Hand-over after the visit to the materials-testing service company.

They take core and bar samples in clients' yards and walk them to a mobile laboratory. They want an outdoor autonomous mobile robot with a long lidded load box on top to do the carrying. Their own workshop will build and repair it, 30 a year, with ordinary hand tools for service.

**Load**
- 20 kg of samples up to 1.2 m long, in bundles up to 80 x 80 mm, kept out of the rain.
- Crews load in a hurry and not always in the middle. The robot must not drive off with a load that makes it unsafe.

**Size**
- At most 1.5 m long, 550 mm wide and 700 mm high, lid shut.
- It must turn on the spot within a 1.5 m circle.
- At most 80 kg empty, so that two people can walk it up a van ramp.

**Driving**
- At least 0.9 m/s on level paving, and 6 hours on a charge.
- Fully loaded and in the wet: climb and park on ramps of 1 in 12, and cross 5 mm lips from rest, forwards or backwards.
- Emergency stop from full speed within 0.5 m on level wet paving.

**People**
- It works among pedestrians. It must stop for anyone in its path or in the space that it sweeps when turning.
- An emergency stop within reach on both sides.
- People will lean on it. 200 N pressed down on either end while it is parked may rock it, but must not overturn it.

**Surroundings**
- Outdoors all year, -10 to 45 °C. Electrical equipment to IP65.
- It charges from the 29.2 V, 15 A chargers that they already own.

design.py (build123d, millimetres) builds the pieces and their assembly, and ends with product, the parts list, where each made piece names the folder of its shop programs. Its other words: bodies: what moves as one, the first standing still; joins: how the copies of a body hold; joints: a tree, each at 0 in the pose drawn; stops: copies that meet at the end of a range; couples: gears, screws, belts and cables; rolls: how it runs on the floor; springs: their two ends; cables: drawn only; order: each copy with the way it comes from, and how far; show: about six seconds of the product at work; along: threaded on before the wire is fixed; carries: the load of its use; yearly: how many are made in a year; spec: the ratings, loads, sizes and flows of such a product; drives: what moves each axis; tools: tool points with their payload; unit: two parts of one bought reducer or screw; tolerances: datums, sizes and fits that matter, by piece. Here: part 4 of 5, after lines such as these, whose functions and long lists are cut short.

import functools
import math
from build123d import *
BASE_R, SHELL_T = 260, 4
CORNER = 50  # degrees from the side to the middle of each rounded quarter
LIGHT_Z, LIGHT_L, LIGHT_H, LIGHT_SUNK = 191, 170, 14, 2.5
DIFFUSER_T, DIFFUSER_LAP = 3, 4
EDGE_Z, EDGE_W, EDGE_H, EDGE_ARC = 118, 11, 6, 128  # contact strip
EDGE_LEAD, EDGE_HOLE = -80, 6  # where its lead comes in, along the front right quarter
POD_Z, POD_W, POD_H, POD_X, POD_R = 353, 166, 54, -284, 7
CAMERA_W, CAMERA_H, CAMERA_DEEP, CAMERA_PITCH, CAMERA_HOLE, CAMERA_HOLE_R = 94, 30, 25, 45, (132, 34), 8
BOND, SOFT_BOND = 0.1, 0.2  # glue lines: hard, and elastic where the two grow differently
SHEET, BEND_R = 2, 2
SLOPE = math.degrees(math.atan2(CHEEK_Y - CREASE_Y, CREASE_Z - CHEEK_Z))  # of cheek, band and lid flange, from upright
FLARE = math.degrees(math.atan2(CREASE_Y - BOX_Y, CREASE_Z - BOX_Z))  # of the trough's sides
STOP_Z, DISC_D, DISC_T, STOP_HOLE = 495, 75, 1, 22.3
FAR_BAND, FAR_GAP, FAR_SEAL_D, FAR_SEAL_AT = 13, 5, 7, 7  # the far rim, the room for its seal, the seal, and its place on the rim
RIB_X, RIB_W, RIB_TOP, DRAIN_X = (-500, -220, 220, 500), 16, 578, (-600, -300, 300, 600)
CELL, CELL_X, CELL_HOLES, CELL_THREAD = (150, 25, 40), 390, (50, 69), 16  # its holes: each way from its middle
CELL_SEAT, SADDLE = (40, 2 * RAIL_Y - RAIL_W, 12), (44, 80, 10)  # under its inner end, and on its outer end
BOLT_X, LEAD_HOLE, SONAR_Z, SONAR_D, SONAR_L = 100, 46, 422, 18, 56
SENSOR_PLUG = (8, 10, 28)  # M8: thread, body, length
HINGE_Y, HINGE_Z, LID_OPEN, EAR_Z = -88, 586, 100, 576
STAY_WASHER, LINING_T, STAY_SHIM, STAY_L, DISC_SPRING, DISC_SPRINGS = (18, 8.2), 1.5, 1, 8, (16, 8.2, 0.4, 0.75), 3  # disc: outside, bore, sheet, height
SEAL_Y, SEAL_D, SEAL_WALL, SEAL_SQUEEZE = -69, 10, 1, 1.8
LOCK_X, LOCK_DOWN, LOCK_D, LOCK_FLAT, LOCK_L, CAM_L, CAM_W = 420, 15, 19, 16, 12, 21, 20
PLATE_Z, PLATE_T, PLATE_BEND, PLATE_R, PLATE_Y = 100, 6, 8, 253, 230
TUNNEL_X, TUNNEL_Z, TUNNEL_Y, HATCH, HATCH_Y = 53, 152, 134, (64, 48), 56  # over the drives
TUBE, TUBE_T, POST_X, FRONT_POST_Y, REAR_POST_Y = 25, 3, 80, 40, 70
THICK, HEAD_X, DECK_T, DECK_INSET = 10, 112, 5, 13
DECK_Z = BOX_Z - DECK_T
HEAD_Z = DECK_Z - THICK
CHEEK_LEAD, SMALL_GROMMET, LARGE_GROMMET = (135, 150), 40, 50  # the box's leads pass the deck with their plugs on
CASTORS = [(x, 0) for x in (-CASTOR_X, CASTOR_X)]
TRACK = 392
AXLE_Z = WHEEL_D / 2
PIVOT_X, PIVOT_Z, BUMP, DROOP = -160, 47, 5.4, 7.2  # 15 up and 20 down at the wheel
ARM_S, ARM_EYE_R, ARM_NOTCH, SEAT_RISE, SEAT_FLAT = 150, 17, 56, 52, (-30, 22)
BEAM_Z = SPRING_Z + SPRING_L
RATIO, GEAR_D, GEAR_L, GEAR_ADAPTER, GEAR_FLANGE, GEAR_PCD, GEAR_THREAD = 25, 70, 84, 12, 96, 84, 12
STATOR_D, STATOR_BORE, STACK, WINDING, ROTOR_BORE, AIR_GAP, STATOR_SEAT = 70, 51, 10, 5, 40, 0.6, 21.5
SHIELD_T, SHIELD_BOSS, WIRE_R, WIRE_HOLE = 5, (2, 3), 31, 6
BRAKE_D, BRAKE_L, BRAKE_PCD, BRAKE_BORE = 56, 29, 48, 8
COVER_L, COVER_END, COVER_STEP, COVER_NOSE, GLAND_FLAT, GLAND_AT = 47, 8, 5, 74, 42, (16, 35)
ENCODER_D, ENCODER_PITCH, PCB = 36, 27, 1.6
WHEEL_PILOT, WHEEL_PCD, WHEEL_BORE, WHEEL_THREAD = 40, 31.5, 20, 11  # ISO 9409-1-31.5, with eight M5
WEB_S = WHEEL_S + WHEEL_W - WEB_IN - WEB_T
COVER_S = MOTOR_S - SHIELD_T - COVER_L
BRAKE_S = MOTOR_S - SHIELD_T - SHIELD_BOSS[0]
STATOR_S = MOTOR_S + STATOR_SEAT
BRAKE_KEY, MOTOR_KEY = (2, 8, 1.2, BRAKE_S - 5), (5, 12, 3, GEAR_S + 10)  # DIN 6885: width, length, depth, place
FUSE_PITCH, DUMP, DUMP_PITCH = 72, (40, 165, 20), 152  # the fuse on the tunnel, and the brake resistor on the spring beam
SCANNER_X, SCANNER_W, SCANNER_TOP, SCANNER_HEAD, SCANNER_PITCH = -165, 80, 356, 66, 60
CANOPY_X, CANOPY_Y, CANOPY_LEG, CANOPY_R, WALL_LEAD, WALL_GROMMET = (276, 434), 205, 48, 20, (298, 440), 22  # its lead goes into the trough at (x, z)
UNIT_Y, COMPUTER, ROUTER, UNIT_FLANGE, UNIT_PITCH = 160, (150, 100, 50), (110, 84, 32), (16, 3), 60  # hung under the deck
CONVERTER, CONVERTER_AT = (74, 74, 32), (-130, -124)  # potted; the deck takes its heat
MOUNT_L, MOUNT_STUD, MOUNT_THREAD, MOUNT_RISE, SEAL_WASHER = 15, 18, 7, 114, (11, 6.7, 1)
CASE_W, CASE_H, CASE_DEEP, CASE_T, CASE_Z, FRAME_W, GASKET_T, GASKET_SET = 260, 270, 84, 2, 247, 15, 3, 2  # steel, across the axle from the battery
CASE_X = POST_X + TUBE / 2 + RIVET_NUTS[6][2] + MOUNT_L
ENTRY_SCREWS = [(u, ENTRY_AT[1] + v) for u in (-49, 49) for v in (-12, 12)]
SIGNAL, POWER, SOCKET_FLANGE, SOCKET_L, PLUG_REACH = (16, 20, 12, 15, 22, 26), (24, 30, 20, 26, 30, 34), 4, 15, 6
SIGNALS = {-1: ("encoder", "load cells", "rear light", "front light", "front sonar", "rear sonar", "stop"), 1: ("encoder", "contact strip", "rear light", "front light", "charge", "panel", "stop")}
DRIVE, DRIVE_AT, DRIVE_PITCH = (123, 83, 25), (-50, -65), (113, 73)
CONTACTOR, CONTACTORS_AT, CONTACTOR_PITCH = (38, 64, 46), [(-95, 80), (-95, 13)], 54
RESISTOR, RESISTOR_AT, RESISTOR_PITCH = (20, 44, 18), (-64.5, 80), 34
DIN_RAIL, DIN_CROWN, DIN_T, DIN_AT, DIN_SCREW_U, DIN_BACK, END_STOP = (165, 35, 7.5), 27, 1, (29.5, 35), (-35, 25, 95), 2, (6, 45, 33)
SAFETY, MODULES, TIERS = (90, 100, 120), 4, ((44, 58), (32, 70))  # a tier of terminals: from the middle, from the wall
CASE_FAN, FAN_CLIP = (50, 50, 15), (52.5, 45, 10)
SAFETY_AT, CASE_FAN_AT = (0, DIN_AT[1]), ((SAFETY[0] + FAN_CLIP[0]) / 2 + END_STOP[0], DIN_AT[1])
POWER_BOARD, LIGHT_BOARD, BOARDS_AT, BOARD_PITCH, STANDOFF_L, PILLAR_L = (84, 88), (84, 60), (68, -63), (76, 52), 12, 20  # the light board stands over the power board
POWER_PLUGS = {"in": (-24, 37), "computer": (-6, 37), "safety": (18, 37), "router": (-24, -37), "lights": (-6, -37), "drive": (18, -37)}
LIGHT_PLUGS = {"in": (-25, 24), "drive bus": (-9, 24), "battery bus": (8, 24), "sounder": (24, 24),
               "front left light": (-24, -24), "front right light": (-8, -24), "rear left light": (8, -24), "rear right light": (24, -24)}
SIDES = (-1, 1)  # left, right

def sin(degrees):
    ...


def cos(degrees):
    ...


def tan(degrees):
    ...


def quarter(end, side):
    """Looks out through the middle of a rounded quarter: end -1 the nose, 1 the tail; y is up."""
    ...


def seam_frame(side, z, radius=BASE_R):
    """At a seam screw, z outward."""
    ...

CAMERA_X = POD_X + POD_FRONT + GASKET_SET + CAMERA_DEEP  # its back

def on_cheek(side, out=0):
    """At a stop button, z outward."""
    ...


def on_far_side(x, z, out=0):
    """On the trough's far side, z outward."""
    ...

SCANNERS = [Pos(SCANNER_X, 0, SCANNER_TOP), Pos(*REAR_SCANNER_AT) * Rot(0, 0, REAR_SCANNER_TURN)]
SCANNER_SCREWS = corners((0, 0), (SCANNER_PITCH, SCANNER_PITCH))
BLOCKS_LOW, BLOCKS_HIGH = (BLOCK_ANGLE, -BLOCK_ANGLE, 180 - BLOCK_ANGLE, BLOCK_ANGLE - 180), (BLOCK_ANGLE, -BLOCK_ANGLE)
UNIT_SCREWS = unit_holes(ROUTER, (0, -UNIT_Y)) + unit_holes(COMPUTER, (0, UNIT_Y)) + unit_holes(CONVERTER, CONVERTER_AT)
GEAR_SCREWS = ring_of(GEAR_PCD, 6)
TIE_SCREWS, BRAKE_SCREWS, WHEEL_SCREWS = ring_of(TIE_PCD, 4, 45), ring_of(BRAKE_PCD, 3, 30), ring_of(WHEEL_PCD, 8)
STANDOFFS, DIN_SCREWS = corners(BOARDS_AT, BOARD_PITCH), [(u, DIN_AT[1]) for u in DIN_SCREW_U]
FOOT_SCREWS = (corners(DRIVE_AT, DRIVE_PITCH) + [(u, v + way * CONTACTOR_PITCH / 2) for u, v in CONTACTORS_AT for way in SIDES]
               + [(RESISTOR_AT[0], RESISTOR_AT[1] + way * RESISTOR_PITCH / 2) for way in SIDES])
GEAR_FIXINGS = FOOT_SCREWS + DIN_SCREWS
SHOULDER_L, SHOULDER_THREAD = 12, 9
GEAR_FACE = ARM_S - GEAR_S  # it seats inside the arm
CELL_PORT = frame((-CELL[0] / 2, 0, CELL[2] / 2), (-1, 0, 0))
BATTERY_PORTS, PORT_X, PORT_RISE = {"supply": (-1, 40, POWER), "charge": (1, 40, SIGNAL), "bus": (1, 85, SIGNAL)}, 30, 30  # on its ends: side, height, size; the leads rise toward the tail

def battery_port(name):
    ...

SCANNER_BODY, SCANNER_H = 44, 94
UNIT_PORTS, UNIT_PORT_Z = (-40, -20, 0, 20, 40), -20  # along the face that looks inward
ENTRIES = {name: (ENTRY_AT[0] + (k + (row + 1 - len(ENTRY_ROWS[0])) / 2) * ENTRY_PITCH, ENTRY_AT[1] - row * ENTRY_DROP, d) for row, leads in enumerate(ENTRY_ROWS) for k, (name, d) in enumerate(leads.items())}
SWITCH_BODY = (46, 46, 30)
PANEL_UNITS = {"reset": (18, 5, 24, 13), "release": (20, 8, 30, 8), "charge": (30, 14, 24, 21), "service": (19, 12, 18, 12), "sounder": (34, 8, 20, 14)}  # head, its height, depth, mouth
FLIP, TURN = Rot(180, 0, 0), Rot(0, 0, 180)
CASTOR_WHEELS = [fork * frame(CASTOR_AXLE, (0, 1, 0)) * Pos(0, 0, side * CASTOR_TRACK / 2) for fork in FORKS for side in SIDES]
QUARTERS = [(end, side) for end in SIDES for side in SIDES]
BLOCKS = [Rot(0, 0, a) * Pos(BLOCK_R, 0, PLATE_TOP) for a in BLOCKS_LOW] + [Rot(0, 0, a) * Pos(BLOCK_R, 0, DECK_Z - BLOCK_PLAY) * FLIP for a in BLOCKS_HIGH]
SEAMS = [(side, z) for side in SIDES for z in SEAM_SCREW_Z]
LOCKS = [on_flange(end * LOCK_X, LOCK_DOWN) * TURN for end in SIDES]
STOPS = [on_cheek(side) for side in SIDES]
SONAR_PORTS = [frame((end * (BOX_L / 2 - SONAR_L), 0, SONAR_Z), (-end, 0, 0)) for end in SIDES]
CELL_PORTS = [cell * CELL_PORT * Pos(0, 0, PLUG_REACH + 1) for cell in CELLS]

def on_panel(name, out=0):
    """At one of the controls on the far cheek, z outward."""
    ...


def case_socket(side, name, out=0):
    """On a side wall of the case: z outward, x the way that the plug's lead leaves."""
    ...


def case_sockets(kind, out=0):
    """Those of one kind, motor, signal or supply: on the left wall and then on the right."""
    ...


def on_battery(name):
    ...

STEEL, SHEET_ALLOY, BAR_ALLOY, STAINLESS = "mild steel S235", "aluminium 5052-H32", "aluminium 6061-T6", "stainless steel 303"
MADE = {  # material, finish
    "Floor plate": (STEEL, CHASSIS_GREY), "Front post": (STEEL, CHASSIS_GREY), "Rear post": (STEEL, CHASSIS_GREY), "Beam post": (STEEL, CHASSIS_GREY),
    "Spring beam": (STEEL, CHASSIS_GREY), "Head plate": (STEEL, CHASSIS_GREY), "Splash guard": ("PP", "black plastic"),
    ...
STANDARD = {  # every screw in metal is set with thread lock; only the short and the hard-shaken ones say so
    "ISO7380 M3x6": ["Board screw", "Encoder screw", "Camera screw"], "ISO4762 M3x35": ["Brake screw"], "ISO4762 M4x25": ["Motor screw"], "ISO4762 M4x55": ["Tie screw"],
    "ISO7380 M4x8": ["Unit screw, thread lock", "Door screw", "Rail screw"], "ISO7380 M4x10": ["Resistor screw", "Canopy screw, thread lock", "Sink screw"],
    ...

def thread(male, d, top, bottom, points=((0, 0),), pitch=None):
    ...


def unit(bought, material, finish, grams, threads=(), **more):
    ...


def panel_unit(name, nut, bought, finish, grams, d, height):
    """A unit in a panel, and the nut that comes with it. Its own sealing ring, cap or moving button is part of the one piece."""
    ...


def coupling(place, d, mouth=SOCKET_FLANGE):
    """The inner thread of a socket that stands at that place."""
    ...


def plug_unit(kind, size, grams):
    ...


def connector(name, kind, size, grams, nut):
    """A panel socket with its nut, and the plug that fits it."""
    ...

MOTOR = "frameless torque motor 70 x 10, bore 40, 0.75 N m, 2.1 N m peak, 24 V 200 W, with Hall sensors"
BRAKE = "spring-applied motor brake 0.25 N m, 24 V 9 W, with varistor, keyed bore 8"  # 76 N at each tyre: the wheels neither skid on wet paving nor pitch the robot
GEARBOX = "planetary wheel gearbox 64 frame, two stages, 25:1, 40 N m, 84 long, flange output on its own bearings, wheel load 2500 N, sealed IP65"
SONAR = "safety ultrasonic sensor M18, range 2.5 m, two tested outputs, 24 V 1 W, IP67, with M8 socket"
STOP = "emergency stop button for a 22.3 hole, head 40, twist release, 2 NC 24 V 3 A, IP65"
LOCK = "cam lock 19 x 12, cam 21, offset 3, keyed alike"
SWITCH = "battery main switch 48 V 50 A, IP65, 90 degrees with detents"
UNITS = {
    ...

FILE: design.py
    "Encoder magnet": unit("neodymium disc magnet 6 x 3, magnetised across its diameter", "neodymium", "nickel", 0.6),
    "Motor stator": unit(MOTOR, "laminated silicon steel", "steel", 89), "Motor windings": unit(MOTOR, "copper, potted", "copper", 103),
    "Hall sensors": unit(MOTOR, "glass-epoxy board", "green", 3), "Motor rotor": unit(MOTOR, "steel ring with neodymium magnets", "nickel", 72),
    "Brake body": unit(BRAKE, STEEL, "zinc steel", 305), "Brake disc": unit(BRAKE, "steel hub, aluminium disc with linings", "black", 25),
    "Gearbox housing": unit(GEARBOX, "steel ring gear, aluminium adapter", "blackened steel", 780, thread(False, 5, GEAR_FACE, GEAR_FACE - GEAR_THREAD, GEAR_SCREWS)),
    "Gearbox input": unit(GEARBOX, "steel", "steel", 70), "Gearbox output": unit(GEARBOX, "steel", "steel", 800, thread(False, 5, GEAR_L, GEAR_L - WHEEL_THREAD, WHEEL_SCREWS)),
    **{name: unit(f"parallel key DIN6885 A {key[0]} x {key[0]} x {key[1]}, steel C45", "steel C45", "steel", round(key[0] ** 2 * key[1] * 0.0075, 1)) for name, key in (("Brake key", BRAKE_KEY), ("Motor key", MOTOR_KEY))},
    "Battery": unit("LiFePO4 battery 25.6 V 30 Ah, IP65, with protection board, thermistor, fused charge port, 60 W heater fed by the charger, and CAN", "ABS", "black plastic", 7200,
                    [t for name, (_, _, size) in BATTERY_PORTS.items() for t in coupling(battery_port(name), size[2])]),
    "Main fuse": unit("MIDI fuse 40 A 58 V in a sealed holder", "PA6", "black plastic", 45),
    "Case mount": unit("rubber buffer mount 20 x 15 M6, stud 18 mm and tapped hole", "rubber CR", "black rubber", 18, thread(True, 6, 0, -MOUNT_STUD) + thread(False, 6, MOUNT_L, MOUNT_L - MOUNT_THREAD)),
    "Cable entry plate": unit("cable entry plate for 10 cables, IP65, with strain relief", "PA6", "grey plastic", 40),
    **connector("Signal", "M12, 8 pins, keyed, 30 V 2 A, IP67", SIGNAL, 18, 3), **connector("Motor", "M20, 3 + 2 pins, keyed, 60 V 30 A, IP67", POWER, 50, 4),
    **connector("Supply", "M20, 2 pins, keyed, 60 V 50 A, IP67", POWER, 55, 4), "Charge plug": plug_unit("M12 L, 4 pins, keyed, 60 V 16 A, IP67", SIGNAL, 20),
    # Every unit in the case is ordered for air of 60 C or more.
    "Motor drive": unit("two-channel brushless servo drive 24 V, 2 x 15 A, 2 x 45 A peak, CAN, safe torque off, separate logic supply, brake chopper 30.5 V 10 A", "aluminium", "black paint", 380),
    "Brake resistor": unit("brake resistor 3.3 ohm 100 W in an aluminium housing, IP65", "aluminium", "aluminium", 240),
    "Contactor": unit("DC contactor 50 A, coil 24 V 2 W, with mirror contact", "PA6", "black plastic", 130),
    "Precharge resistor": unit("wirewound resistor 22 ohm 25 W in an aluminium housing", "aluminium", "aluminium", 16),
    "Safety controller": unit("modular safety controller 24 V 8 W, clips on a 35 mm rail, 64 terminals: 20 inputs, 2 analogue inputs, 2 encoder inputs, 6 tested two-pole outputs 2 A, CAN", "PA6", "yellow plastic", 600),
    "DC converter": unit("potted DC/DC converter 18-36 V to 24 V 3 A, IP67, -40 to 80 C, with two M12 sockets", "aluminium", "aluminium", 300),
    "Base fan": unit("fan 92 x 92 x 25, 24 V 4 W, 87 m3/h, IP68, with stall signal", "PBT-GF30", "black plastic", 110), "Fan guard": unit("wire finger guard 92, stainless", "stainless steel 304", "stainless steel", 22),
    "Case fan": unit("circulating fan 50 x 50 x 15, 24 V 1.5 W, 24 m3/h, with guards and stall signal, clips on a 35 mm rail", "PA6", "black plastic", 45),
    "DIN rail": unit("top-hat rail EN 60715 35 x 7.5, slotted, 165 long", "zinc steel", "zinc steel", 55), "Rail end clip": unit("end clip for a 35 mm rail, 6 wide", "PA6", "grey plastic", 7),
    "Load cell": unit("single-point load cell 100 kg, 150 x 25 x 40, 24 V, 4-20 mA, IP67, with M8 socket", "aluminium", "aluminium", 290,
                      thread(False, 6, CELL[2], CELL[2] - CELL_THREAD, [(x, 0) for x in CELL_HOLES]) + coupling(CELL_PORT * Pos(0, 0, PLUG_REACH + 1), SENSOR_PLUG[0], 0)),
    "Sensor plug": unit("straight cable plug M8, 4 pins, keyed, 30 V 3 A, IP67", "PA6", "black plastic", 5, thread(True, SENSOR_PLUG[0], 0, -PLUG_REACH, pitch=1)),
    "Main switch": unit(SWITCH, "PA6", "black plastic", 90, thread(True, 22, 8, -SHEET, pitch=1)), "Main switch knob": unit(SWITCH, "PA6", "red plastic", 15),
    "Main switch spindle": unit(SWITCH, "PA6", "black plastic", 2), "Main switch nut": unit(SWITCH, "PA6", "black plastic", 3, thread(False, 22, 0, 4, pitch=1)),
    **panel_unit("Reset button", "Reset button nut", "push button 16 mm, 24 V 2 A, IP65", "blue plastic", 12, 16, 3),
    **panel_unit("Brake release switch", "Brake release nut", "key switch 16 mm, spring return, 2 NO 24 V 2 A, IP65", "chrome", 20, 16, 3),
    **panel_unit("Charge socket", "Charge socket nut", "charge socket 24 mm, 2 poles 30 V 20 A and 2 drive-inhibit contacts that the plug forces open, with cap, IP67", "black plastic", 25, 24, 4),
    **panel_unit("Service socket", "Service socket nut", "M12 Ethernet socket, 4 pins, with cap, IP67", "nickel", 18, 16, 3),
    **panel_unit("Sounder", "Sounder nut", "panel sounder 12 V 20 mA, 90 dB, IP65", "black plastic", 20, 28, 4),
    **panel_unit("Membrane vent", "Vent nut", "membrane vent M12, IP67", "grey plastic", 3, 12, 3),
    **{name: unit(f"rubber grommet for a {d} mm hole, {d} x {d - 6}, {panel} mm panel", "rubber EPDM", "black rubber", grams)
       for name, d, panel, grams in (("Grommet", SMALL_GROMMET, DECK_T, 3), ("Cheek grommet", LARGE_GROMMET, DECK_T, 7), ("Wall grommet", WALL_GROMMET, SHEET, 1.6))},
    "Safety laser scanner": unit("outdoor safety laser scanner 270 degrees, 24 V 7 W, IP67", "aluminium", "black paint", 700, thread(False, 4, 0, -9, SCANNER_SCREWS)),
    "Computer": unit("fanless computer with inertial sensor, 24 V 25 W, input 9-36 V, IP65", "aluminium", "black paint", 1100),
    "Radio router": unit("Wi-Fi and mobile router 12 V 5 W, IP65, with two aerials", "aluminium", "grey paint", 380),
    "Depth camera": unit("outdoor stereo depth camera, USB 5 V 2.5 W, IP67, with a screw-locked sealed plug", "aluminium", "black paint", 110, thread(False, 3, 0, 6, [(side * CAMERA_PITCH / 2, 0) for side in SIDES])),
    "Light strip": unit("green LED strip 12 V 2 W, 160 long, self-adhesive, IP67", "polyurethane", "#3cf08c plastic", 8),
    "Contact strip": unit("safety contact strip 11 x 6, self-adhesive, 8k2, trips at 50 N", "rubber EPDM", "black rubber", 45),
    "Near seal": unit("hollow D seal 10 x 10, self-adhesive, cut to length", "rubber EPDM", "black rubber", 50, tube=SEAL_D),
    "Cargo washer": unit("heavy washer DIN 7349 for M6, 6.4 x 17 x 3, stainless", "stainless steel 304", "stainless steel", 4.6),
    "Far seal": unit("hollow sponge seal 7, self-adhesive, cut to length", "foam", "black", 9, tube=FAR_SEAL_D),
    "Stop legend disc": unit("emergency stop legend disc 75, yellow", "PC", "#f5c400 plastic", 5),
    "Stop button body": unit(STOP, "PA6", "#c8102e plastic", 14, thread(True, 22, -0.5, -13, pitch=1.5)), "Stop button head": unit(STOP, "PA6", "#dc1c3c plastic", 14),
    "Stop button nut": unit(STOP, "PA6", "grey plastic", 4, thread(False, 22, 0, 6, pitch=1.5)), "Stop button contacts": unit(STOP, "PA6", "grey plastic", 28),
    "Ultrasonic sensor": unit(SONAR, "ABS", "#f4f6f8 plastic", 20, thread(True, SONAR_D, 0, -30, pitch=1) + coupling(Pos(0, 0, -SONAR_L) * FLIP, SENSOR_PLUG[0], 0)),
    "Ultrasonic sensor nut": unit(SONAR, "PA6", "black plastic", 1.2, thread(False, SONAR_D, 0, 4, pitch=1)),
    **{name: unit(f"shoulder screw 8 x {length}, M6, low head, stainless", "stainless steel 304", "stainless steel", grams, thread(True, 6, 0, -SHOULDER_THREAD))
       for name, length, grams in (("Shoulder screw", SHOULDER_L, 10), ("Stay screw, thread lock", STAY_L, 9))},
    "Friction washer": unit("friction washer 8.2 x 18 x 1.5, resin-bonded lining", "phenolic laminate", "dark grey", 0.5), "Stay washer": unit("shim washer 8.2 x 18 x 1, stainless", "stainless steel 304", "stainless steel", 1.6),
    "Disc spring": unit("disc spring DIN 2093 C, 16 x 8.2 x 0.4, 154 N, stainless", "stainless spring steel 301", "stainless steel", 0.5, flexible=True),
    "Lock barrel": unit(LOCK, "zinc die-cast", "chrome", 18, thread(True, LOCK_D, 0, -LOCK_L, pitch=1)), "Lock plug": unit(LOCK, "zinc die-cast, with a zinc steel cam", "chrome", 22),
    "Lock nut": unit(LOCK, "zinc steel", "zinc steel", 3, thread(False, LOCK_D, 0, 2.5, pitch=1)),
}
PIECES = {**{name: {"folder": name.lower().replace(" ", "_"), "material": material, "finish": finish} for name, (material, finish) in MADE.items()},
          **{name: {"bought": size, **({"finish": "stainless steel"} if size.startswith("ISO") else {})} for size, names in STANDARD.items() for name in names}, **UNITS}


def copies(name, count, lot=0):
    """The names of a run of copies: the first run, the second, and so on."""
    return [f"{name}-{lot * count + k + 1}" for k in range(count)]


def each(lot, *names):
    """One side's copies; a name alone stands for one copy, (name, count) for several."""
    return [copy for name in names for copy in (copies(name, 1, lot) if isinstance(name, str) else copies(*name, lot))]


def joined(how, first, second):
    """Joins copy by copy; a list of one is joined to all of the other."""
    count = max(len(first), len(second))
    return [[a, b, how] for a, b in zip(first * (count // len(first)), second * (count // len(second)))]


HANDS = list(enumerate(("left", "right")))
ARMS = ["Left swing arm-1", "Right swing arm-1"]
BODIES = {"frame": ["Floor plate-1"], "cradle": ARMS + copies("Cross bar", 2), "switch knob": ["Main switch spindle-1", "Main switch knob-1"],
          "lid": each(0, "Lid", "Lid stiffener", "Handle bar", ("Handle end", 2), ("Handle insert", 2), ("Handle screw", 2), ("Lock barrel", 2), ("Lock nut", 2))}
FLANGE_OUT, FLANGE_IN = [0, cos(SLOPE), sin(SLOPE)], [0, -cos(SLOPE), -sin(SLOPE)]  # square to the far cheek and the lid's flange
JOINTS = [{"name": "lid", "type": "hinge", "on": "frame", "moves": "lid", "at": [0, HINGE_Y, HINGE_Z], "axis": [1, 0, 0], "range": [0, LID_OPEN], "holds_by": ["Friction washer-3", "Lid-1"], "after": {"lock 1": 90, "lock 2": 90}},
          {"name": "main switch", "type": "hinge", "on": "frame", "moves": "switch knob", "at": list(on_panel("switch").position), "axis": FLANGE_OUT, "range": [0, 90], "holds_by": ["Main switch-1", "Main switch spindle-1"]},
          {"name": "swing", "type": "hinge", "on": "frame", "moves": "cradle", "at": [PIVOT_X, 0, PIVOT_Z], "axis": [0, -1, 0], "range": [-DROOP, BUMP]}]
for k, hand in HANDS:
    side = SIDES[k]
    axle = {"type": "hinge", "on": "cradle", "at": [0, side * TRACK / 2, AXLE_Z], "axis": [0, -1, 0]}
    BODIES["cradle"] += each(k, ("Pivot bush", 2), "Spring seat", "Seat screw", "Motor housing", "Motor stator", "Motor windings", "Hall sensors", "Front bearing outer ring", "Rear bearing outer ring", "Wave washer",
                             ("Motor O-ring", 2), "End shield", "Brake body", ("Brake screw", 3), "Motor cover", "Encoder board", ("Encoder screw", 2), ("Cable gland", 2), ("Tie screw", 4),
                             "Gearbox O-ring", "Gearbox housing", ("Motor screw", 4), ("Gearbox screw", len(GEAR_SCREWS)))
    BODIES[f"{hand} rotor"] = each(k, "Rotor shaft", "Motor rotor", "Front bearing inner ring", "Rear bearing inner ring", "Motor key", "Brake key", "Encoder magnet", "Brake disc", "Gearbox input")
    BODIES[f"{hand} wheel"] = each(k, "Gearbox output", "Wheel rim", "Tyre", ("Wheel screw, thread lock", len(WHEEL_SCREWS)))
    BODIES[f"{hand} stop head"], BODIES[f"lock plug {k + 1}"] = each(k, "Stop button head"), each(k, "Lock plug")
    JOINTS += [{"name": f"{hand} wheel", "moves": f"{hand} wheel", **axle}, {"name": f"{hand} rotor", "moves": f"{hand} rotor", **axle},
               {"name": f"{hand} stop", "type": "slide", "on": "frame", "moves": f"{hand} stop head", "at": list(STOPS[k].position), "axis": [0, -side * cos(SLOPE), -sin(SLOPE)], "range": [0, 5], "holds_by": each(k, "Stop button body", "Stop button head")},  # a twist lets it out again
               {"name": f"lock {k + 1}", "type": "hinge", "on": "lid", "moves": f"lock plug {k + 1}", "at": list(LOCKS[k].position), "axis": FLANGE_OUT, "range": [0, 90], "holds_by": each(k, "Lock barrel", "Lock plug")}]
for k, (x, y) in enumerate(CASTORS):
    BODIES[f"castor fork {k + 1}"] = each(k, "Castor fork")
    JOINTS.append({"name": f"castor swivel {k + 1}", "type": "hinge", "on": "frame", "moves": f"castor fork {k + 1}", "at": [x, y, PLATE_Z], "axis": [0, 0, 1]})
for k, place in enumerate(CASTOR_WHEELS):
    BODIES[f"castor wheel {k + 1}"] = each(k, "Castor wheel")
    JOINTS.append({"name": f"castor wheel {k + 1}", "type": "hinge", "on": f"castor fork {k // 2 + 1}", "moves": f"castor wheel {k + 1}", "at": list(place.position), "axis": [0, -1, 0]})

POSTS, BLIND_NUTS = copies("Front post", 2) + copies("Rear post", 2), copies("Blind nut", len(GEAR_FIXINGS + ENTRY_SCREWS))
GROMMETS, RAIL_UNITS = ["Grommet-1", *copies("Cheek grommet", 2)], ["Safety controller-1", "Case fan-1"]
FRONT_BLOCKS, REAR_BLOCKS = (1, 2, 5, 6), (3, 4)
JOINS = [
    *joined("weld", POSTS + copies("Beam post", 2) + copies("Pivot lug", 4), ["Floor plate-1"]), *joined("weld", POSTS, ["Head plate-1"]), *joined("weld", copies("Beam post", 2), ["Spring beam-1"]),
    *joined("press", copies("Dowel", 2), ["Head plate-1"]), *joined("snap", GROMMETS, ["Deck-1"]), *joined("weld", 2 * copies("Cross bar", 2), sorted(2 * ARMS)),
    *joined("press", copies("Pivot bush", 4), sorted(2 * ARMS)), *joined("press", copies("Pivot pin", 2), ["Pivot lug-1", "Pivot lug-4"]),
    *joined("crimp", copies("Bay rivet nut", 4), sorted(2 * POSTS[:2])), *joined("crimp", copies("Case rivet nut", 4), sorted(2 * POSTS[2:])),
    *joined("glue", copies("Battery pad", 2), ["Battery tray-1"]), ["Battery pad-3", "Battery strap-1", "glue"],
    *joined("weld", copies("Case side", 2), ["Case body-1"]), *joined("weld", copies("Case side", 2) + ["Case body-1"], ["Case frame-1"]),
    *joined("press", copies("Standoff", 4) + BLIND_NUTS, ["Case body-1"]),  # clinched: the sheet flows into a groove
    *joined("weld", copies("Hood side", 2), ["Door hood-1"]), *joined("weld", copies("Hood side", 2) + ["Door hood-1"], ["Case door-1"]), *joined("snap", RAIL_UNITS + copies("Rail end clip", 3), ["DIN rail-1"]),
    ["Door gasket-1", "Case frame-1", "glue"], *joined("weld", ["Bay floor-1", "Bay roof-1"], ["Bay wall-1"]),
    *joined("glue", each(0, ("Slot liner", 2), ("Light diffuser", 2), "Contact strip", "Camera pod", ("Seam tab", 4)) + [f"Shell block-{k}" for k in FRONT_BLOCKS], ["Front shell-1"]),
    *joined("glue", copies("Light diffuser", 2, 1) + [f"Shell block-{k}" for k in REAR_BLOCKS], ["Rear shell-1"]),
    *joined("glue", copies("Light strip", 4), copies("Light diffuser", 4)), *joined("glue", ["Camera window-1", "Camera seal-1"], ["Camera pod-1"]),
    # The knurled inserts are pushed in hot, and the nylon sets round them
    *joined("press", copies("Pod insert", 2), ["Camera pod-1"]), *joined("press", copies("Handle insert", 2), copies("Handle end", 2)),
    *joined("press", copies("Block insert", len(BLOCKS)), copies("Shell block", len(BLOCKS))), *joined("press", copies("Tab insert", 4), copies("Seam tab", 4)),
    *joined("weld", each(0, "Far side", ("Box rail", 2), ("Box rib", 4), ("Box end", 2), ("Cell seat", 2), "Seal ledge", "Cheek"), ["Trough-1"]), *joined("weld", copies("Box rib", 4) + copies("Box end", 2) + ["Control cheek-1"], ["Far side-1"]),
    ["Scanner canopy-1", "Far side-1", "weld"], ["Wall grommet-1", "Far side-1", "snap"],
    *[join for rail in copies("Box rail", 2) for join in joined("weld", copies("Box rib", 4) + copies("Cell seat", 2), [rail])],
    *joined("weld", copies("Cargo saddle", 2), ["Cargo floor-1"]), *joined("weld", copies("Hinge block", 2), copies("Box end", 2)),
    ["Main switch knob-1", "Main switch spindle-1", "press"],
    ["Near seal-1", "Seal ledge-1", "glue"], ["Far seal-1", "Far side-1", "glue"], *joined("glue", copies("Friction washer", 2), copies("Stay plunger", 2)),
    ["Lid stiffener-1", "Lid-1", "glue"], *joined("glue", copies("Handle end", 2), ["Handle bar-1"]),
]
for k, _ in HANDS:
    for how, pieces, on in (("snap", [("Pin circlip", 2)], "Pivot pin"), ("glue", ["Motor stator"], "Motor housing"), ("glue", ["Motor rotor", "Encoder magnet"], "Rotor shaft"),
                            ("press", ["Front bearing inner ring", "Rear bearing inner ring"], "Rotor shaft"), ("overmould", ["Tyre"], "Wheel rim")):
        JOINS += joined(how, each(k, *pieces), each(k, on))


# ---------------------------------------------------------------- order of assembly
ABOVE, BELOW, AHEAD, BEHIND = [0, 0, 1], [0, 0, -1], [-1, 0, 0], [1, 0, 0]
OVER_STEM = [(15, 0, 0), (0, 0, 6), (165, 0, 0)]  # case and door pass over the tail castor's nut


def put(names, way=None, travel=0):
    names = [names] if isinstance(names, str) else names
    return {"put": names, "from": list(way), "travel": travel} if way else {"put": names}


def put_along(names, *moves):
    return {"put": [names] if isinstance(names, str) else names, "path": [list(move) for move in moves]}


def group(name, steps, way=None, travel=0):
    """Built aside, then put in."""
    return [{"group": name, "steps": steps}, put(f"@{name}", way, travel)]


def drive_steps(k, hand):
    """One side of the cradle. Motor and gearbox come down between the arms, and then move out through the arm's bore."""
    out, inward = [0, SIDES[k], 0], [0, -SIDES[k], 0]
    own = functools.partial(each, k)
    one = lambda name, n: own((name, 2))[n]
    rotor = [put(own("Rotor shaft")), put(own("Motor rotor"), inward, 80), put(own("Front bearing inner ring", "Front bearing outer ring"), out, 40),
             put(own("Rear bearing inner ring", "Rear bearing outer ring"), inward, 50), put(own("Encoder magnet"), inward, 10), put(own("Motor key", "Brake key"), ABOVE, 30)]
    cover = [put(own("Motor cover")), put(own("Encoder board"), out, 50), put(own(("Encoder screw", 2)), out, 50), put(own(("Cable gland", 2)), ABOVE, 20)]
    motor = [put(own("Motor housing")), put(own("Motor stator", "Motor windings", "Hall sensors"), inward, 40), *group(f"{hand} rotor", rotor, inward, 70),
             put(one("Motor O-ring", 0), inward, 50), put(own("Wave washer"), inward, 50), put(own("End shield"), inward, 50), put(own("Brake body", "Brake disc"), inward, 40), put(own(("Brake screw", 3)), inward, 45),
             put(one("Motor O-ring", 1), inward, 45), *group(f"{hand} cover", cover, inward, 50), put(own(("Tie screw", 4)), inward, 70),
             put(own("Gearbox O-ring"), out, 30), put(own("Gearbox housing", "Gearbox input", "Gearbox output"), out, 30), put(own(("Motor screw", 4)), out, 100)]
    return [put(one("Pivot bush", 0), out, 20), put(one("Pivot bush", 1), inward, 20), {"group": f"{hand} motor", "steps": motor}, put_along(f"@{hand} motor", (0, (ARM_S - WEB_S - 1) * SIDES[k], 0), (0, 0, 150)),
            put(own("Spring seat"), ABOVE, 30), put(own("Seat screw"), ABOVE, 40), put(own(("Gearbox screw", len(GEAR_SCREWS))), out, 80),
            *group(f"{hand} wheel", [put(own("Wheel rim")), put(own("Tyre"), out, 50)], out, 50), put(own(("Wheel screw, thread lock", len(WHEEL_SCREWS))), out, 25)]


def pin_steps(k):
    out, inward = [0, SIDES[k], 0], [0, -SIDES[k], 0]
    return [put(each(k, "Pivot pin"), out, 80), put(copies("Pin circlip", 2, k)[0], out, 60), put_along(copies("Pin circlip", 2, k)[1], Vector(*inward) * 15, (0, 0, -60))]


def socket_steps(k):
    count = len(SIGNALS[SIDES[k]])
    return [put(each(k, "Motor socket", ("Signal socket", count), "Supply socket"), [0, SIDES[k], 0], 30),
            put_along(each(k, "Motor socket nut", ("Signal socket nut", count), "Supply socket nut"), (0, -30 * SIDES[k], 0), (80, 0, 0))]


def plug_steps(k):
    return put(each(k, "Motor plug", ("Signal plug", len(SIGNALS[SIDES[k]])), "Supply plug"), [0, SIDES[k], 0], 130)


def stay_steps(k):
    out = [SIDES[k], 0, 0]
    stack = [f"Friction washer-{k + 3}", f"Stay washer-{k + 1}", *[f"Disc spring-{2 * n + k + 1}" for n in range(DISC_SPRINGS)]]
    return [put(each(k, "Lid bush"), out, 30), put(each(k, "Shoulder screw"), out, 30), *group(f"stay {k + 1}", [put(each(k, "Stay screw, thread lock")), *[put(name, [-SIDES[k], 0, 0], 30) for name in stack[::-1]]], out, 30)]


def box_end_steps(k):
    out = [SIDES[k], 0, 0]
    return [put(each(k, "Ultrasonic sensor", "Stay plunger"), out, 70), put(each(k, "Friction washer"), out, 20), put_along(each(k, "Ultrasonic sensor nut"), (-60 * SIDES[k], 0, 0), (0, 0, 230))]


def sensor_plug_steps(k):
    return put_along(copies("Sensor plug", 4)[k::2], (-10 * SIDES[k], 0, 0), (0, 0, 230))


def light_steps(k):
    inward = [-v for v in quarter(*QUARTERS[k]).z_dir]
    return [put(each(k, "Light diffuser"), inward, 150), put(each(k, "Light strip"), inward, 150)]


def stop_steps(k):
    out = Vector(0, SIDES[k] * cos(SLOPE), sin(SLOPE))
    return [put(each(k, "Stop legend disc"), out, 60), put(each(k, "Stop button body", "Stop button head"), out, 60),
            put_along(each(k, "Stop button nut"), -out * 15, (0, 0, -120)), put_along(each(k, "Stop button contacts"), -out * 5, (0, 0, -120))]


def insert_group(name, piece, insert, way):
    return {"group": name, "steps": [put(piece), put(insert, way, 20)]}


CHASSIS_STEPS = [put("Floor plate-1"), put(copies("Pivot lug", 4), BELOW, 20), put(copies("Beam post", 2), ABOVE, 20), put("Spring beam-1", ABOVE, 20), put(POSTS, ABOVE, 140), put("Head plate-1", ABOVE, 20), put(copies("Dowel", 2), ABOVE, 25),
                 put(copies("Bay rivet nut", 4), AHEAD, 180), put(copies("Case rivet nut", 4), BEHIND, 180)]
CRADLE_STEPS = [put(ARMS[0]), put(copies("Cross bar", 2), [0, 1, 0], 20), put(ARMS[1], [0, 1, 0], 20), *[step for k, hand in HANDS for step in drive_steps(k, hand)]]
CASE_STEPS = [put("Case body-1"), put("Case side-1", [0, -1, 0], 20), put("Case side-2", [0, 1, 0], 20), put("Case frame-1", BEHIND, 20), put(copies("Standoff", 4), AHEAD, 20),
              put(BLIND_NUTS[:len(GEAR_FIXINGS)], AHEAD, 20), put(BLIND_NUTS[len(GEAR_FIXINGS):], BEHIND, 110), *socket_steps(0), *socket_steps(1),
              put("Heat sink-1", AHEAD, 20), put(copies("Sink bonded seal", 4), BEHIND, 110), put(copies("Sink screw", 4), BEHIND, 110),
              put("Cable entry plate-1", AHEAD, 20), put(copies("Entry screw", 4), AHEAD, 20), put(["Motor drive-1", *copies("Contactor", 2), "Precharge resistor-1", "DIN rail-1"], BEHIND, 110),
              put(copies("Foot screw", len(FOOT_SCREWS)) + copies("Rail screw", len(DIN_SCREWS)), BEHIND, 110),
              *[put(names, BEHIND, 110) for names in ("Power board-1", copies("Board pillar", 4), "Light board-1", copies("Board screw", 4), RAIL_UNITS)], put(copies("Rail end clip", 3), BEHIND, 130),
              put("Door gasket-1", BEHIND, 40), put(copies("Gasket spacer", 8), BEHIND, 40)]
DOOR_STEPS = [put("Case door-1"), put("Door hood-1", BEHIND, 20), put(copies("Hood side", 2), BEHIND, 40), put("Membrane vent-1", BEHIND, 50), put("Vent nut-1", AHEAD, 30)]
PANEL_STEPS = [put_along(["Main switch-1", "Main switch spindle-1"], Vector(*FLANGE_IN) * 25, (0, 0, -140)), put("Main switch nut-1", FLANGE_OUT, 60), put("Main switch knob-1", FLANGE_OUT, 60),
               put(each(0, "Reset button", "Brake release switch", "Charge socket", "Service socket", "Sounder"), FLANGE_OUT, 80),
               put_along(each(0, "Reset button nut", "Brake release nut", "Charge socket nut", "Service socket nut", "Sounder nut"), Vector(*FLANGE_IN) * 32, (0, 0, -160))]
SCANNER_STEPS = [put("Safety laser scanner-1"), put("Levelling plate-1", ABOVE, 20), put(copies("Scanner screw", 4), ABOVE, 20)]
DECK_STEPS = [put("Deck-1"), put(GROMMETS, ABOVE, 20), put(copies("Levelling screw", 3), ABOVE, 60), put(copies("Levelling nut", 3), BELOW, 60), put(copies("Levelling nut", 3, 1), BELOW, 30),
              *group("scanner", SCANNER_STEPS, BELOW, 30), put(copies("Levelling nut", 3, 2), BELOW, 110), put(["Computer-1", "Radio router-1", "DC converter-1"], BELOW, 150),
              put(copies("Unit screw, thread lock", len(UNIT_SCREWS)), BELOW, 150)]
BATTERY_STEPS = [put("Battery tray-1"), put(copies("Battery pad", 2), ABOVE, 30), put("Battery-1", ABOVE, 30), *group("strap", [put("Battery strap-1"), put("Battery pad-3", BELOW, 150)], ABOVE, 150)]
CAMERA_STEPS = [put("Depth camera-1"), put("Camera bracket-1", BEHIND, 20), put(copies("Camera screw", 2), BEHIND, 20)]
POD_STEPS = [put("Camera pod-1"), put("Camera window-1", AHEAD, 20), put(copies("Pod insert", 2), BEHIND, 30), put("Camera seal-1", BEHIND, 50), *group("camera", CAMERA_STEPS, BEHIND, 50), put(copies("Camera screw", 2, 1), BEHIND, 30)]


def block_steps(k, way):
    return [insert_group(f"block {k}", f"Shell block-{k}", f"Block insert-{k}", BELOW if k <= len(BLOCKS_LOW) else ABOVE), put(f"@block {k}", way, 380)]


def tab_steps(k, side):
    return [insert_group(f"tab {k}", f"Seam tab-{k}", f"Tab insert-{k}", Plane(seam_frame(side, 0)).z_dir), put_along(f"@tab {k}", (0, -side * 20, 0), (80, 0, 0))]


FRONT_STEPS = [put("Front shell-1"), put_along("Slot liner-1", (-20, -20, 0), (0, -300, 0)), put_along("Slot liner-2", (-20, 20, 0), (0, 300, 0)), *light_steps(0), *light_steps(1),
               put("Contact strip-1", AHEAD, 180), *group("pod", POD_STEPS, AHEAD, 50), *[step for k in FRONT_BLOCKS for step in block_steps(k, BEHIND)],
               put(copies("Guide screw, thread lock", 2), ABOVE, 20), *[step for k, (side, _) in enumerate(SEAMS) for step in tab_steps(k + 1, side)]]
REAR_STEPS = [put("Rear shell-1"), *light_steps(2), *light_steps(3), *[step for k in REAR_BLOCKS for step in block_steps(k, AHEAD)]]
LADDER_STEPS = [put("Box rail-1"), put(copies("Cell seat", 2), [0, 1, 0], 20), put("Box rail-2", [0, 1, 0], 20), put(copies("Box rib", 4), ABOVE, 20)]
BOX_STEPS = [put("Trough-1"), *group("ladder", LADDER_STEPS, [0, 1, 0], 180), put("Seal ledge-1", [0, 1, 0], 200), put("Far side-1", [0, 1, 0], 80),
             *group("front end", [put("Box end-1"), put("Hinge block-1", BEHIND, 20)], AHEAD, 30), *group("rear end", [put("Box end-2"), put("Hinge block-2", AHEAD, 20)], BEHIND, 30),
             put("Cheek-1", [0, -1, 0], 60), put("Control cheek-1", [0, 1, 0], 60), put("Scanner canopy-1", [0, 1, 0], 60), put_along("Wall grommet-1", (0, -10 * cos(FLARE), 10 * sin(FLARE)), (0, 0, 200)),
             put("Safety laser scanner-2", BELOW, 110), put(copies("Canopy screw, thread lock", 4), ABOVE, 20),
             put("Near seal-1", ABOVE, 30), put("Far seal-1", FLANGE_OUT, 50), *PANEL_STEPS, *stop_steps(0), *stop_steps(1),
             put(copies("Load cell", 2), ABOVE, 230), put(copies("Cell screw", 4), ABOVE, 230), *box_end_steps(0), *box_end_steps(1)]
CARGO_STEPS = [put("Cargo floor-1"), put(copies("Cargo saddle", 2), BELOW, 20)]
HANDLE_STEPS = [put("Handle bar-1"), put("Handle end-1", AHEAD, 25), put("Handle end-2", BEHIND, 25), put(copies("Handle insert", 2), FLANGE_IN, 20)]
LID_STEPS = [put("Lid-1"), put("Lid stiffener-1", BELOW, 90), *group("handle", HANDLE_STEPS, FLANGE_OUT, 40), put(copies("Handle screw", 2), FLANGE_IN, 120),
             put(copies("Lock barrel", 2), FLANGE_OUT, 60), put(copies("Lock nut", 2), FLANGE_IN, 120), put(copies("Lock plug", 2), FLANGE_IN, 120)]  # the plug comes in its barrel, and only the cam goes on from inside
ORDER = [
    *CHASSIS_STEPS, put(copies("Buffer", 2), ABOVE, 320), put(copies("Buffer", 2, 1), BELOW, 110), put_along("Splash guard-1", (0, -80, 0)), put_along("Splash guard-2", (0, 80, 0)), put(copies("Guard screw", 4), BELOW, 130),
    *[put(each(k, "Castor plate", "Castor fork", ("Castor wheel", 2)), BELOW, 20) for k in range(len(CASTORS))], put(copies("Castor nut, thread lock", len(CASTORS)), ABOVE, 30),
    put("Base fan-1", BELOW, 110), put("Fan guard-1", BELOW, 80), put(copies("Fan screw", 4), BELOW, 110),
    # The cradle rises into the chassis with its cables ahead of it through the hatches, and then moves back over the droop buffers.
    {"group": "cradle", "steps": CRADLE_STEPS}, put_along("@cradle", (0, 0, -6), (-18, 0, 0), (0, 0, -200)), *pin_steps(0), *pin_steps(1),
    put(copies("Suspension spring", 2), ABOVE, 280), put(copies("Spring cap", 2), ABOVE, 220), put(copies("Spring cap screw", 4), ABOVE, 200),
    put_along("Main fuse-1", (0, 0, 5), (300, 0, 0)), put(copies("Fuse screw", 2), ABOVE, 260), put_along("Brake resistor-1", (0, 0, 20), (0, 320, 0)), put(copies("Resistor screw", 2), ABOVE, 200),
    {"group": "battery", "steps": BATTERY_STEPS}, put_along("@battery", (0, 0, 3), (-5, 0, 0), (0, -400, 0)), put(copies("Strap screw, thread lock", 2), ABOVE, 300),
    *group("bay", [put("Bay floor-1"), put("Bay wall-1", ABOVE, 20), put("Bay roof-1", ABOVE, 20)], AHEAD, 330), put(copies("Bay screw, thread lock", 4), AHEAD, 180),
    put(copies("Case mount", 4), BEHIND, 180), {"group": "case", "steps": CASE_STEPS}, put_along("@case", *OVER_STEM), put(copies("Bonded seal", 4), BEHIND, 160), put(copies("Case screw, thread lock", 4), BEHIND, 160),
    {"group": "door", "steps": DOOR_STEPS}, put_along("@door", *OVER_STEM), put(copies("Door screw", 8), BEHIND, 70),
    {"group": "deck", "steps": DECK_STEPS}, put_along("@deck", (0, 0, 15), (-10, 0, 0), (0, 0, 150)), put(copies("Deck screw", 4), ABOVE, 30),
    *group("box", BOX_STEPS, ABOVE, 30), put(copies("Box bolt", 4), ABOVE, 250),
    # The four sensor leads come up through the middle grommet and are laid between the rails, before the cargo floor covers them.
    sensor_plug_steps(0), sensor_plug_steps(1), {"group": "cargo floor", "steps": CARGO_STEPS}, put_along("@cargo floor", (0, 0, 40), (0, 11, 0), (0, 0, 140)),
    put(copies("Cargo washer", 4), ABOVE, 180), put(copies("Cargo screw", 4), ABOVE, 190),
    {"group": "lid", "steps": LID_STEPS}, put_along("@lid", (0, -30 * sin(SLOPE), 30 * cos(SLOPE)), (0, 0, 80)), *stay_steps(0), *stay_steps(1),
    put("Supply plug-3", [0, -1, 0], 130), put(["Charge plug-1", f"Signal plug-{len(case_sockets('signal')) + 1}"], [0, 1, 0], 130),
    # The front cover's leads go back along the sides as it slides on, and are plugged in at the open tail.
    *group("front cover", FRONT_STEPS, AHEAD, 800), plug_steps(0), plug_steps(1),
    # The rear cover passes under the rear scanner, and is lifted for the last of its way.
    {"group": "rear cover", "steps": REAR_STEPS}, put_along("@rear cover", (80, 0, 0), (0, 0, -42), (520, 0, 0)),
    put(copies("Block screw", len(BLOCKS_LOW)), BELOW, 110), *[put(copies("Seam screw", 2, k), Plane(seam_frame(SIDES[k], 0)).z_dir, 60) for k, _ in HANDS],
]


# ---------------------------------------------------------------- cables
# Each lead is tied to the post or plate that it passes; the ties, and the plugs on scanner, camera, computer and router, are left off
BEND = 3.4  # bend radius, in diameters

def run(d, points, body="frame"):
    """A cable's way along straight runs, with a bend at each corner."""
    points = [Vector(p) for p in points]
    ways = [(b - a).normalized() for a, b in zip(points, points[1:])]
    marks = [(points[0], ways[0])]
    for corner, before, after in zip(points[1:], ways, ways[1:]):
        reach = BEND * d * tan(before.get_angle(after) / 2)
        marks += [(corner - before * reach, before), (corner + after * reach, after)]
    marks.append((points[-1], ways[-1]))
    return [[body, [round(v, 2) for v in place], [round(v, 4) for v in way]] for place, way in marks]


def cable(d, colour, *points, body="frame"):
    return {"d": d, "finish": f"{colour} rubber", "through": run(d, points, body)}


def case_point(u, v, deep):
    return (CASE_X + deep, u, CASE_Z + v)


def down_to(terminal, top, via):
    """Across the case at the depth top, by way of those places, and down to a terminal (u, v, deep)."""
    return [*[case_point(u, v, top) for u, v in (*via, terminal[:2])], case_point(*terminal)]


def hop(d, colour, start, end, top, *via):
    """A wire inside the case, from one terminal over to another."""
    return cable(d, colour, *down_to(start, top, ())[::-1], *down_to(end, top, via))


def entering(name, colour, way, lane, terminal, top, *via):
    """A cable that comes by that way, lines up with its hole in the entry plate at x = lane, and goes on to a terminal."""
    u, v, d = ENTRIES[name]
    return cable(d, colour, *way, (lane, u, CASE_Z + v), *down_to(terminal, top, [(u, v), *via]))


def lead_end(place, size, out=0, aside=0):
    """Where the lead leaves an angled plug, or so far on."""
    return (place * Pos(size[5] + out, aside, size[4])).position


def to_plug(side, name, out, aside=0):
    """The last straight of a lead that ends at the case."""
    return [lead_end(case_socket(side, name), SIGNAL if name in SIGNALS[side] else POWER, run_in, aside) for run_in in (out, 0)]


def from_battery(name, out, aside=0):
    return [lead_end(on_battery(name), BATTERY_PORTS[name][2], run_out, aside) for run_out in (0, out)]


def socket_back(side, name, up=0):
    return case_socket(side, name, -SOCKET_L).position + Vector(0, 0, up)


def spur(d, colour, back, terminal, top, *via):
    """Cores inside the case, from the back of a socket to a terminal."""
    return cable(d, colour, back, back - Vector(0, math.copysign(3.5 * d, back.Y), 0), *down_to(terminal, top, via))


def on_unit(at, size, u, v):
    return (at[0] + u, at[1] + v, CASE_T + size[2])


def on_tier(at, tiers, u, row):
    """A terminal of a unit on the rail: row 1 is its outer tier and 2 its inner, negative below the rail."""
    v, deep = tiers[abs(row) - 1]
    return (at[0] + u, at[1] + math.copysign(v, row), CASE_T + deep)


def fan_terminal(u):
    return (CASE_FAN_AT[0] + u, CASE_FAN_AT[1], CASE_T + DIN_BACK + FAN_CLIP[2] + CASE_FAN[0])


def on_board(plugs, deep):
    return {name: (BOARDS_AT[0] + u, BOARDS_AT[1] + v, deep) for name, (u, v) in plugs.items()}


def from_panel(name, out, u=0):
    """The first straight of a lead, behind a control on the far cheek."""
    deep = SHEET + SWITCH_BODY[2] if name == "switch" else PANEL_UNITS[name][2]
    return [(on_panel(name, -deep - run_out) * Pos(u, 0, 0)).position for run_out in (0, out)]


def through_deck(side, x, y, high, low):
    """Down through a cheek's grommet, so far off its middle."""
    return [(CHEEK_LEAD[0] + x, side * (CHEEK_LEAD[1] + y), z) for z in (high, low)]


def drive_cable(name, d, colour, side, gland, bow, y, z):
    """From a gland on the swinging motor, in a slack bow under the beam, and out between beam post and rear post to its plug."""
    mouth, lane = AXLE_Z + GLAND_FLAT, (POST_X + TUBE / 2 + CASE_X) / 2
    moving = run(d, [(0, side * (COVER_S + gland), mouth + rise) for rise in (-7, 24)], "cradle")
    end = to_plug(side, name, 0)[1]
    return {"d": d, "finish": f"{colour} rubber", "through": moving + run(d, [(36, side * bow, z), (lane, side * y, z), (lane, end.Y, end.Z), end])}


def motor_leads(k):
    """The cores inside a motor: three phases and the brake from one gland, encoder and Hall sensors from the other."""
    at = lambda x, r, s: (x, SIDES[k] * s, AXLE_Z + r)
    signal, power = (COVER_S + s for s in GLAND_AT)
    top, body = GLAND_FLAT - 2, "cradle"
    phases = [cable(1.6, colour, at(x, top, power + 1), at(x, WIRE_R + rise, power + 1), at(x, WIRE_R + rise, STATOR_S - STACK - WINDING), body=body) for x, rise, colour in ((-1.7, 0, "red"), (0, 1.2, "yellow"), (1.7, 0, "blue"))]
    brake = [cable(1.3, colour, at(x, top, power - 1.6), at(x, BRAKE_D / 2, power - 1.6), body=body) for x, colour in ((-0.8, "red"), (0.8, "black"))]
    hall = cable(1.3, "grey", at(0, top, signal + 1), at(0, WIRE_R, signal + 1), at(5, WIRE_R - 1, power - 8), at(5, WIRE_R - 1, power), at(0, WIRE_R - 1.3, BRAKE_S - 1), at(0, WIRE_R - 1.3, STATOR_S - STACK - WINDING - 1.2), body=body)
    encoder = cable(1.5, "grey", at(0, top, signal - 1), at(0, WIRE_R, signal - 1), at(0, BRAKE_PCD / 2, COVER_S + COVER_END + 4), at(0, ENCODER_D / 2 - 3, COVER_S + COVER_END + PCB + 1), body=body)
    return [*phases, *brake, hall, encoder]


def light_way(end, side):
    """The first straight behind a light strip."""
    angle = 90 - end * (CORNER - 14)
    return [(r * cos(angle), side * r * sin(angle), LIGHT_Z) for r in (BASE_R - SHELL_T - BOND - DIFFUSER_T - 3, BASE_R - 40)]


def stop_way(side):
    """The first straight behind a stop button's contacts."""
    return [(on_cheek(side, out) * Pos(-side * 5, 0, 0)).position for out in (DISC_T - 47, -75)]


def sensor_way(socket, out):
    """The first straight behind a sensor's plug."""
    return [(socket * Pos(0, 0, SENSOR_PLUG[2] + run_out)).position for run_out in (0, out)]


def sonar_lead(end, socket, name):
    """Along the left rail, past the load cell, and down through the middle grommet."""
    x, y, last = end * 4, -(CELL[1] + CELL_SEAT[1]) / 4, to_plug(-1, name, 108 + 4 * end)
    return cable(3.5, "grey", *sensor_way(socket, 20), (end * (CELL_X + CELL[0] - 40), y, SONAR_Z), (end * BOLT_X, y, SONAR_Z), (x, -9, SONAR_Z), (x, -9, HEAD_Z - 45), (last[0].X, -50, last[0].Z), *last)


def cell_lead(end, socket):
    start, x = sensor_way(socket, 0)[0], end * 4
    return cable(3.5, "grey", start, (x, 0, start.Z), (x, 0, 270), (x + 40, -70, 246), (x + 86, -112, 204), *to_plug(-1, "load cells", 42 - 3 * end, 2 * end))


def port(side, k, out=0):
    """A socket of the router (left) or the computer (right)."""
    return (UNIT_PORTS[k], side * (UNIT_Y - (COMPUTER if side > 0 else ROUTER)[1] / 2 - 8 - out), DECK_Z + UNIT_PORT_Z)


def scanner_port(side, out=0, scanner=0):
    return (SCANNERS[scanner] * Pos(SCANNER_W / 2 + 8 + out, side * 11, -SCANNER_BODY / 2)).position


def rear_scanner_way():
    """Through the far side, over the right rail, along the duct, and down through the middle grommet."""
    y, wall = 10, [on_far_side(*WALL_LEAD, out).position for out in (20, -34)]
    return [scanner_port(-1, 0, 1), scanner_port(-1, 34, 1), *wall, (WALL_LEAD[0] - 24, y, wall[1].Z), (RIB_X[2] + 10, y, SONAR_Z), (0, y, SONAR_Z), (0, y, 354)]


def converter_port(k, out=0):
    return (CONVERTER_AT[0] + UNIT_PORTS[k], CONVERTER_AT[1] + CONVERTER[1] / 2 + 8 + out, DECK_Z + UNIT_PORT_Z)


drive_terminal, resistor_terminal = functools.partial(on_unit, DRIVE_AT, DRIVE), functools.partial(on_unit, RESISTOR_AT, RESISTOR)
first_contactor, second_contactor = (functools.partial(on_unit, at, CONTACTOR) for at in CONTACTORS_AT)
safety_terminal = functools.partial(on_tier, SAFETY_AT, TIERS)
power_plug, light_plug = on_board(POWER_PLUGS, STANDOFF_L + PCB), on_board(LIGHT_PLUGS, STANDOFF_L + PILLAR_L + 2 * PCB)
edge_lead = [quarter(-1, 1).from_local_coords((EDGE_LEAD, EDGE_Z, math.sqrt(r**2 - EDGE_LEAD**2))) for r in (BASE_R + 1, BASE_R - 24)]
FUSE_Z = TUNNEL_Z + PLATE_T + 16

# Rails
#   25.6 V, 40 A: battery > main fuse > main switch > two contactors in series > motor drive (2 x 15 A, 2 x 45 A for a second); 6 mm2.
#     The first contactor closes ahead of the second, and the resistor across the second charges the drive's capacitors meanwhile.
#   25.6 V, 7 A: main switch > power board (fuse, reverse guard) > computer 1 A; the drive's logic and encoders 0.2 A, which so stay alive in every stop;
#     DC converter, under the deck, 2.4 A.
#   24 V regulated, 3 A: DC converter > safety controller with both scanners, ultrasonic sensors, load cells, contactor coils and brakes 2 A;
#     from its supply terminals, the base fan and the case fan 0.25 A. They run while the main switch is on; their stall signals share one input, which ends the journey.
#   Braking, 30.5 V, 9 A: the drive's chopper > brake resistor. It takes 280 W, against 150 W of the hardest stop, when the battery is full or frozen and takes no charge.
#   12 V, 3 A: power board > router 0.4 A; light board > four light strips 0.7 A and the sounder. The camera takes 5 V from the computer's USB.
#   Charging, 29.2 V, 15 A: charge socket > two cores > the battery's fused charge port. A frozen pack feeds its heater from there first.
# Each motor: three phases in the motor cable to the drive's channel. Its brake's two cores go to an output of the safety controller, which switches and tests both poles.
# Each encoder and its motor's Hall sensors: encoder cable to the drive's channel, which gives them 5 V and passes both signals on to the safety controller.
# Protective stop: both scanners, and the ultrasonic sensor in each end of the box, reach the safety controller on two channels each. The drive ramps down under
#   its watch and stands, and the robot goes on by itself 2 s after the field is clear. The safety controller picks the field by speed, and holds the tail to 0.3 m/s astern and in turns.
#   In turns the fields of the two scanners close into a ring round all that the box sweeps.
# Emergency stop: either stop button, the contact strip, or a ramp or speed that is broken drops both contactors, the drive's torque and both brakes, until reset is pressed.
# Charging: the plug forces open two contacts in the charge socket, on two channels of the safety controller. While either is open, or their lead is broken,
#   contactors, torque and brakes stay off, whether or not current flows; the robot goes on only after the plug is out and reset is pressed.
# Load: each load cell gives 4-20 mA to an analogue input of the safety controller, which weighs at every stand. It lifts the brakes only for 20 kg or less
#   whose centre lies within 150 of the axle, or for a lighter load whose moment is under 5 N m; otherwise the lights flash and the sounder calls.
# Pushing by hand: the brakes lift, with the contactors open, only while the release key is held turned. With no supply, 160 N pushes the robot against them.
# CAN: computer > drive > safety controller > light board > battery. Ethernet: front scanner > computer > router > service socket; the rear scanner's socket is capped after it is set up.
CABLES = [
    cable(6, "red", *from_battery("supply", 42, -3.2), (-59, 0, FUSE_Z), (-26, 0, FUSE_Z)),
    cable(6, "red", (26, 0, FUSE_Z), (60, 0, FUSE_Z), (60, -104, 346), *to_plug(-1, "supply", 30, -3.2)),
    cable(6, "black", *from_battery("supply", 54, 3.2), (-48, -85, 203), (48, -85, 203), (48, -104, 354), *to_plug(-1, "supply", 36, 3.2)),
    *[cable(6, "red", *from_panel("switch", out, u), *to_plug(1, "supply", rise, aside)) for out, u, rise, aside in ((22, -11, 46, 3.2), (34, 11, 38, -3.2))],
    cable(3.5, "yellow", *from_panel("charge", 14, -6), (-20, 128, 414), (100, 116, 414), *through_deck(1, -8, -17, 414, 390), (100, 140, 372), (84, 140, 340), *to_plug(1, "charge", 55)),
    cable(6, "orange", *from_panel("charge", 24, 3), (-20, 178, 411), *through_deck(1, -2, 16, 411, 376), (72, 172, 300), (60, 126, 238), (-40, 126, 238), *from_battery("charge", 30)[::-1]),
    entering("battery bus", "purple", [*from_battery("bus", 20), (-58, 96, 252), (30, 20, 256)], 56, light_plug["battery bus"], 76, (47, 67)),
    entering("brake resistor", "white", [(x, -12, BEAM_Z + THICK + DUMP[2] / 2) for x in (DUMP[0] / 2, 44)], 72, drive_terminal(-38, -16), 51, (-113, 47)),
    *[drive_cable("motor", 7, "orange", side, GLAND_AT[1], 88, 98, 186) for side in SIDES], *[drive_cable("encoder", 5, "green", side, GLAND_AT[0], 78, 102, 198) for side in SIDES],
    *motor_leads(0), *motor_leads(1),
    *[cable(3.5, "grey", *light_way(-1, side), *to_plug(side, "front light", 234)) for side in SIDES],
    # The loop in each rear light's lead lets the cover stand 200 back while it is plugged in; the camera's does the same for the front cover.
    *[cable(3.5, "grey", *light_way(1, side), (104, side * 186, 222), (45, side * 186, 222), *to_plug(side, "rear light", 94)) for side in SIDES],
    cable(4, "black", (CAMERA_X + 8, 0, POD_Z), (CAMERA_X + 24, 0, POD_Z), (-216, 70, 330), (-100, 84, 322), (-100, 120, 322), (-190, 120, 322), (-190, 90, 345), (-130, 76, port(1, 0)[2]), port(1, 0, 28), port(1, 0)),
    cable(3.5, "yellow", *edge_lead, (edge_lead[1].X, edge_lead[1].Y, 248), (-60, 164, 248), (62, 164, 248), *to_plug(1, "contact strip", 30)),
    cable(5, "yellow", *stop_way(-1), *through_deck(-1, -6, 14, 424, 384), (96, -178, 360), *to_plug(-1, "stop", 44)),
    cable(5, "yellow", *stop_way(1), through_deck(1, -14, -9, 420, 0)[0], *to_plug(1, "stop", 20)),
    cable(5, "blue", *from_panel("reset", 20, -3), *through_deck(1, -12, 0, 446, 380), *to_plug(1, "panel", 36)),
    cable(3, "blue", *from_panel("reset", 30, 3), *from_panel("release", 24, -3)[::-1]),
    *[cable(1.5, colour, *from_panel("sounder", 14, 3 * way), (-90, 96 + 2 * way, 432), (80, 96 + 2 * way, 432), *through_deck(1, -18, 2 * way, 436, 386), *to_plug(1, "panel", 46, 3.6 * way))
      for colour, way in (("red", -1), ("black", 1))],
    *[sonar_lead(*lead) for lead in zip(SIDES, SONAR_PORTS, ("front sonar", "rear sonar"))], *[cell_lead(*lead) for lead in zip(SIDES, CELL_PORTS)],
    entering("scanner", "yellow", [scanner_port(-1), scanner_port(-1, 60), (0, 10, 342)], 36, safety_terminal(18, 1), 81),
    entering("rear scanner", "yellow", rear_scanner_way(), 50, safety_terminal(-29, 1), 78),
    entering("converter supply", "black", [converter_port(3), converter_port(3, 14), (-56, -65, 375), (-30, -48, 356), (14, -28, 345)], 62, power_plug["safety"], 28, (-8, 89), (114, 89), (114, 0)),
    entering("converter output", "black", [converter_port(1), converter_port(1, 20), (-60, -59, 375), (-34, 30, 356), (30, 30, 344)], 62, safety_terminal(40, 1), 72),
    entering("base fan", "black", [(103, 39, PLATE_Z), (103, 39, 111), (103, 53, 122), (103, 53, 250), (84, -14, 320)], 84, safety_terminal(-35, 1), 71),
    entering("router supply", "black", [port(-1, 2), port(-1, 2, 50)], 36, power_plug["router"], 39, (-69, 59), (-63, -4)),
    entering("computer bus", "purple", [port(1, 3), port(1, 3, 56)], 44, drive_terminal(36, 24), 68, (90, 76), (94, 16)),
    entering("computer supply", "black", [port(1, 4), port(1, 4, 36)], 52, power_plug["computer"], 36, (114, 80), (114, 4)),
    cable(5, "green", *from_panel("service", 20), *through_deck(1, 2, -12, 440, 368), (96, 138, 336), (52, 94, 334), port(-1, 3, 40), port(-1, 3)),
    cable(5, "green", port(-1, 1), port(1, 1)),
    cable(5, "green", scanner_port(1), scanner_port(1, 80), (0, 44, 345), port(1, 2, 26), port(1, 2)),
    # inside the case
    cable(5, "red", socket_back(-1, "supply", 7), socket_back(1, "supply", 7)),
    spur(5, "red", socket_back(1, "supply", -6), first_contactor(4, 13), 68, (28, 119)), spur(5, "black", socket_back(-1, "supply", -6), drive_terminal(-38, 6), 45, (-45, 100)),
    hop(5, "red", first_contactor(0, -13), second_contactor(-3, 13), 66), hop(5, "red", second_contactor(-3, -13), drive_terminal(-38, 26), 69),
    hop(2, "red", second_contactor(5, 13), resistor_terminal(0, 8), 56), hop(2, "red", second_contactor(5, -13), resistor_terminal(0, -8), 56),
    hop(2.5, "red", first_contactor(-4, 13), power_plug["in"], 73, (-82, -4)), hop(2.5, "black", drive_terminal(-32, 0), power_plug["in"], 67),
    hop(2.5, "white", safety_terminal(-40, 1), first_contactor(6, 0), 69), hop(2.5, "white", safety_terminal(-40, -1), second_contactor(6, 0), 69),
    hop(1.5, "red", fan_terminal(-14), safety_terminal(43, 1), 70, (63, 79)), hop(1.5, "black", fan_terminal(-17), safety_terminal(34, 1), 70, (60, 76), (40, 76)),
    hop(1.5, "white", fan_terminal(-20), safety_terminal(28, 1), 70, (57, 74), (36, 74)),
    hop(3.5, "yellow", safety_terminal(-28, -1), drive_terminal(0, 24), 81), hop(3, "black", power_plug["drive"], drive_terminal(38, 0), 54), hop(3.5, "black", power_plug["lights"], light_plug["in"], 50),
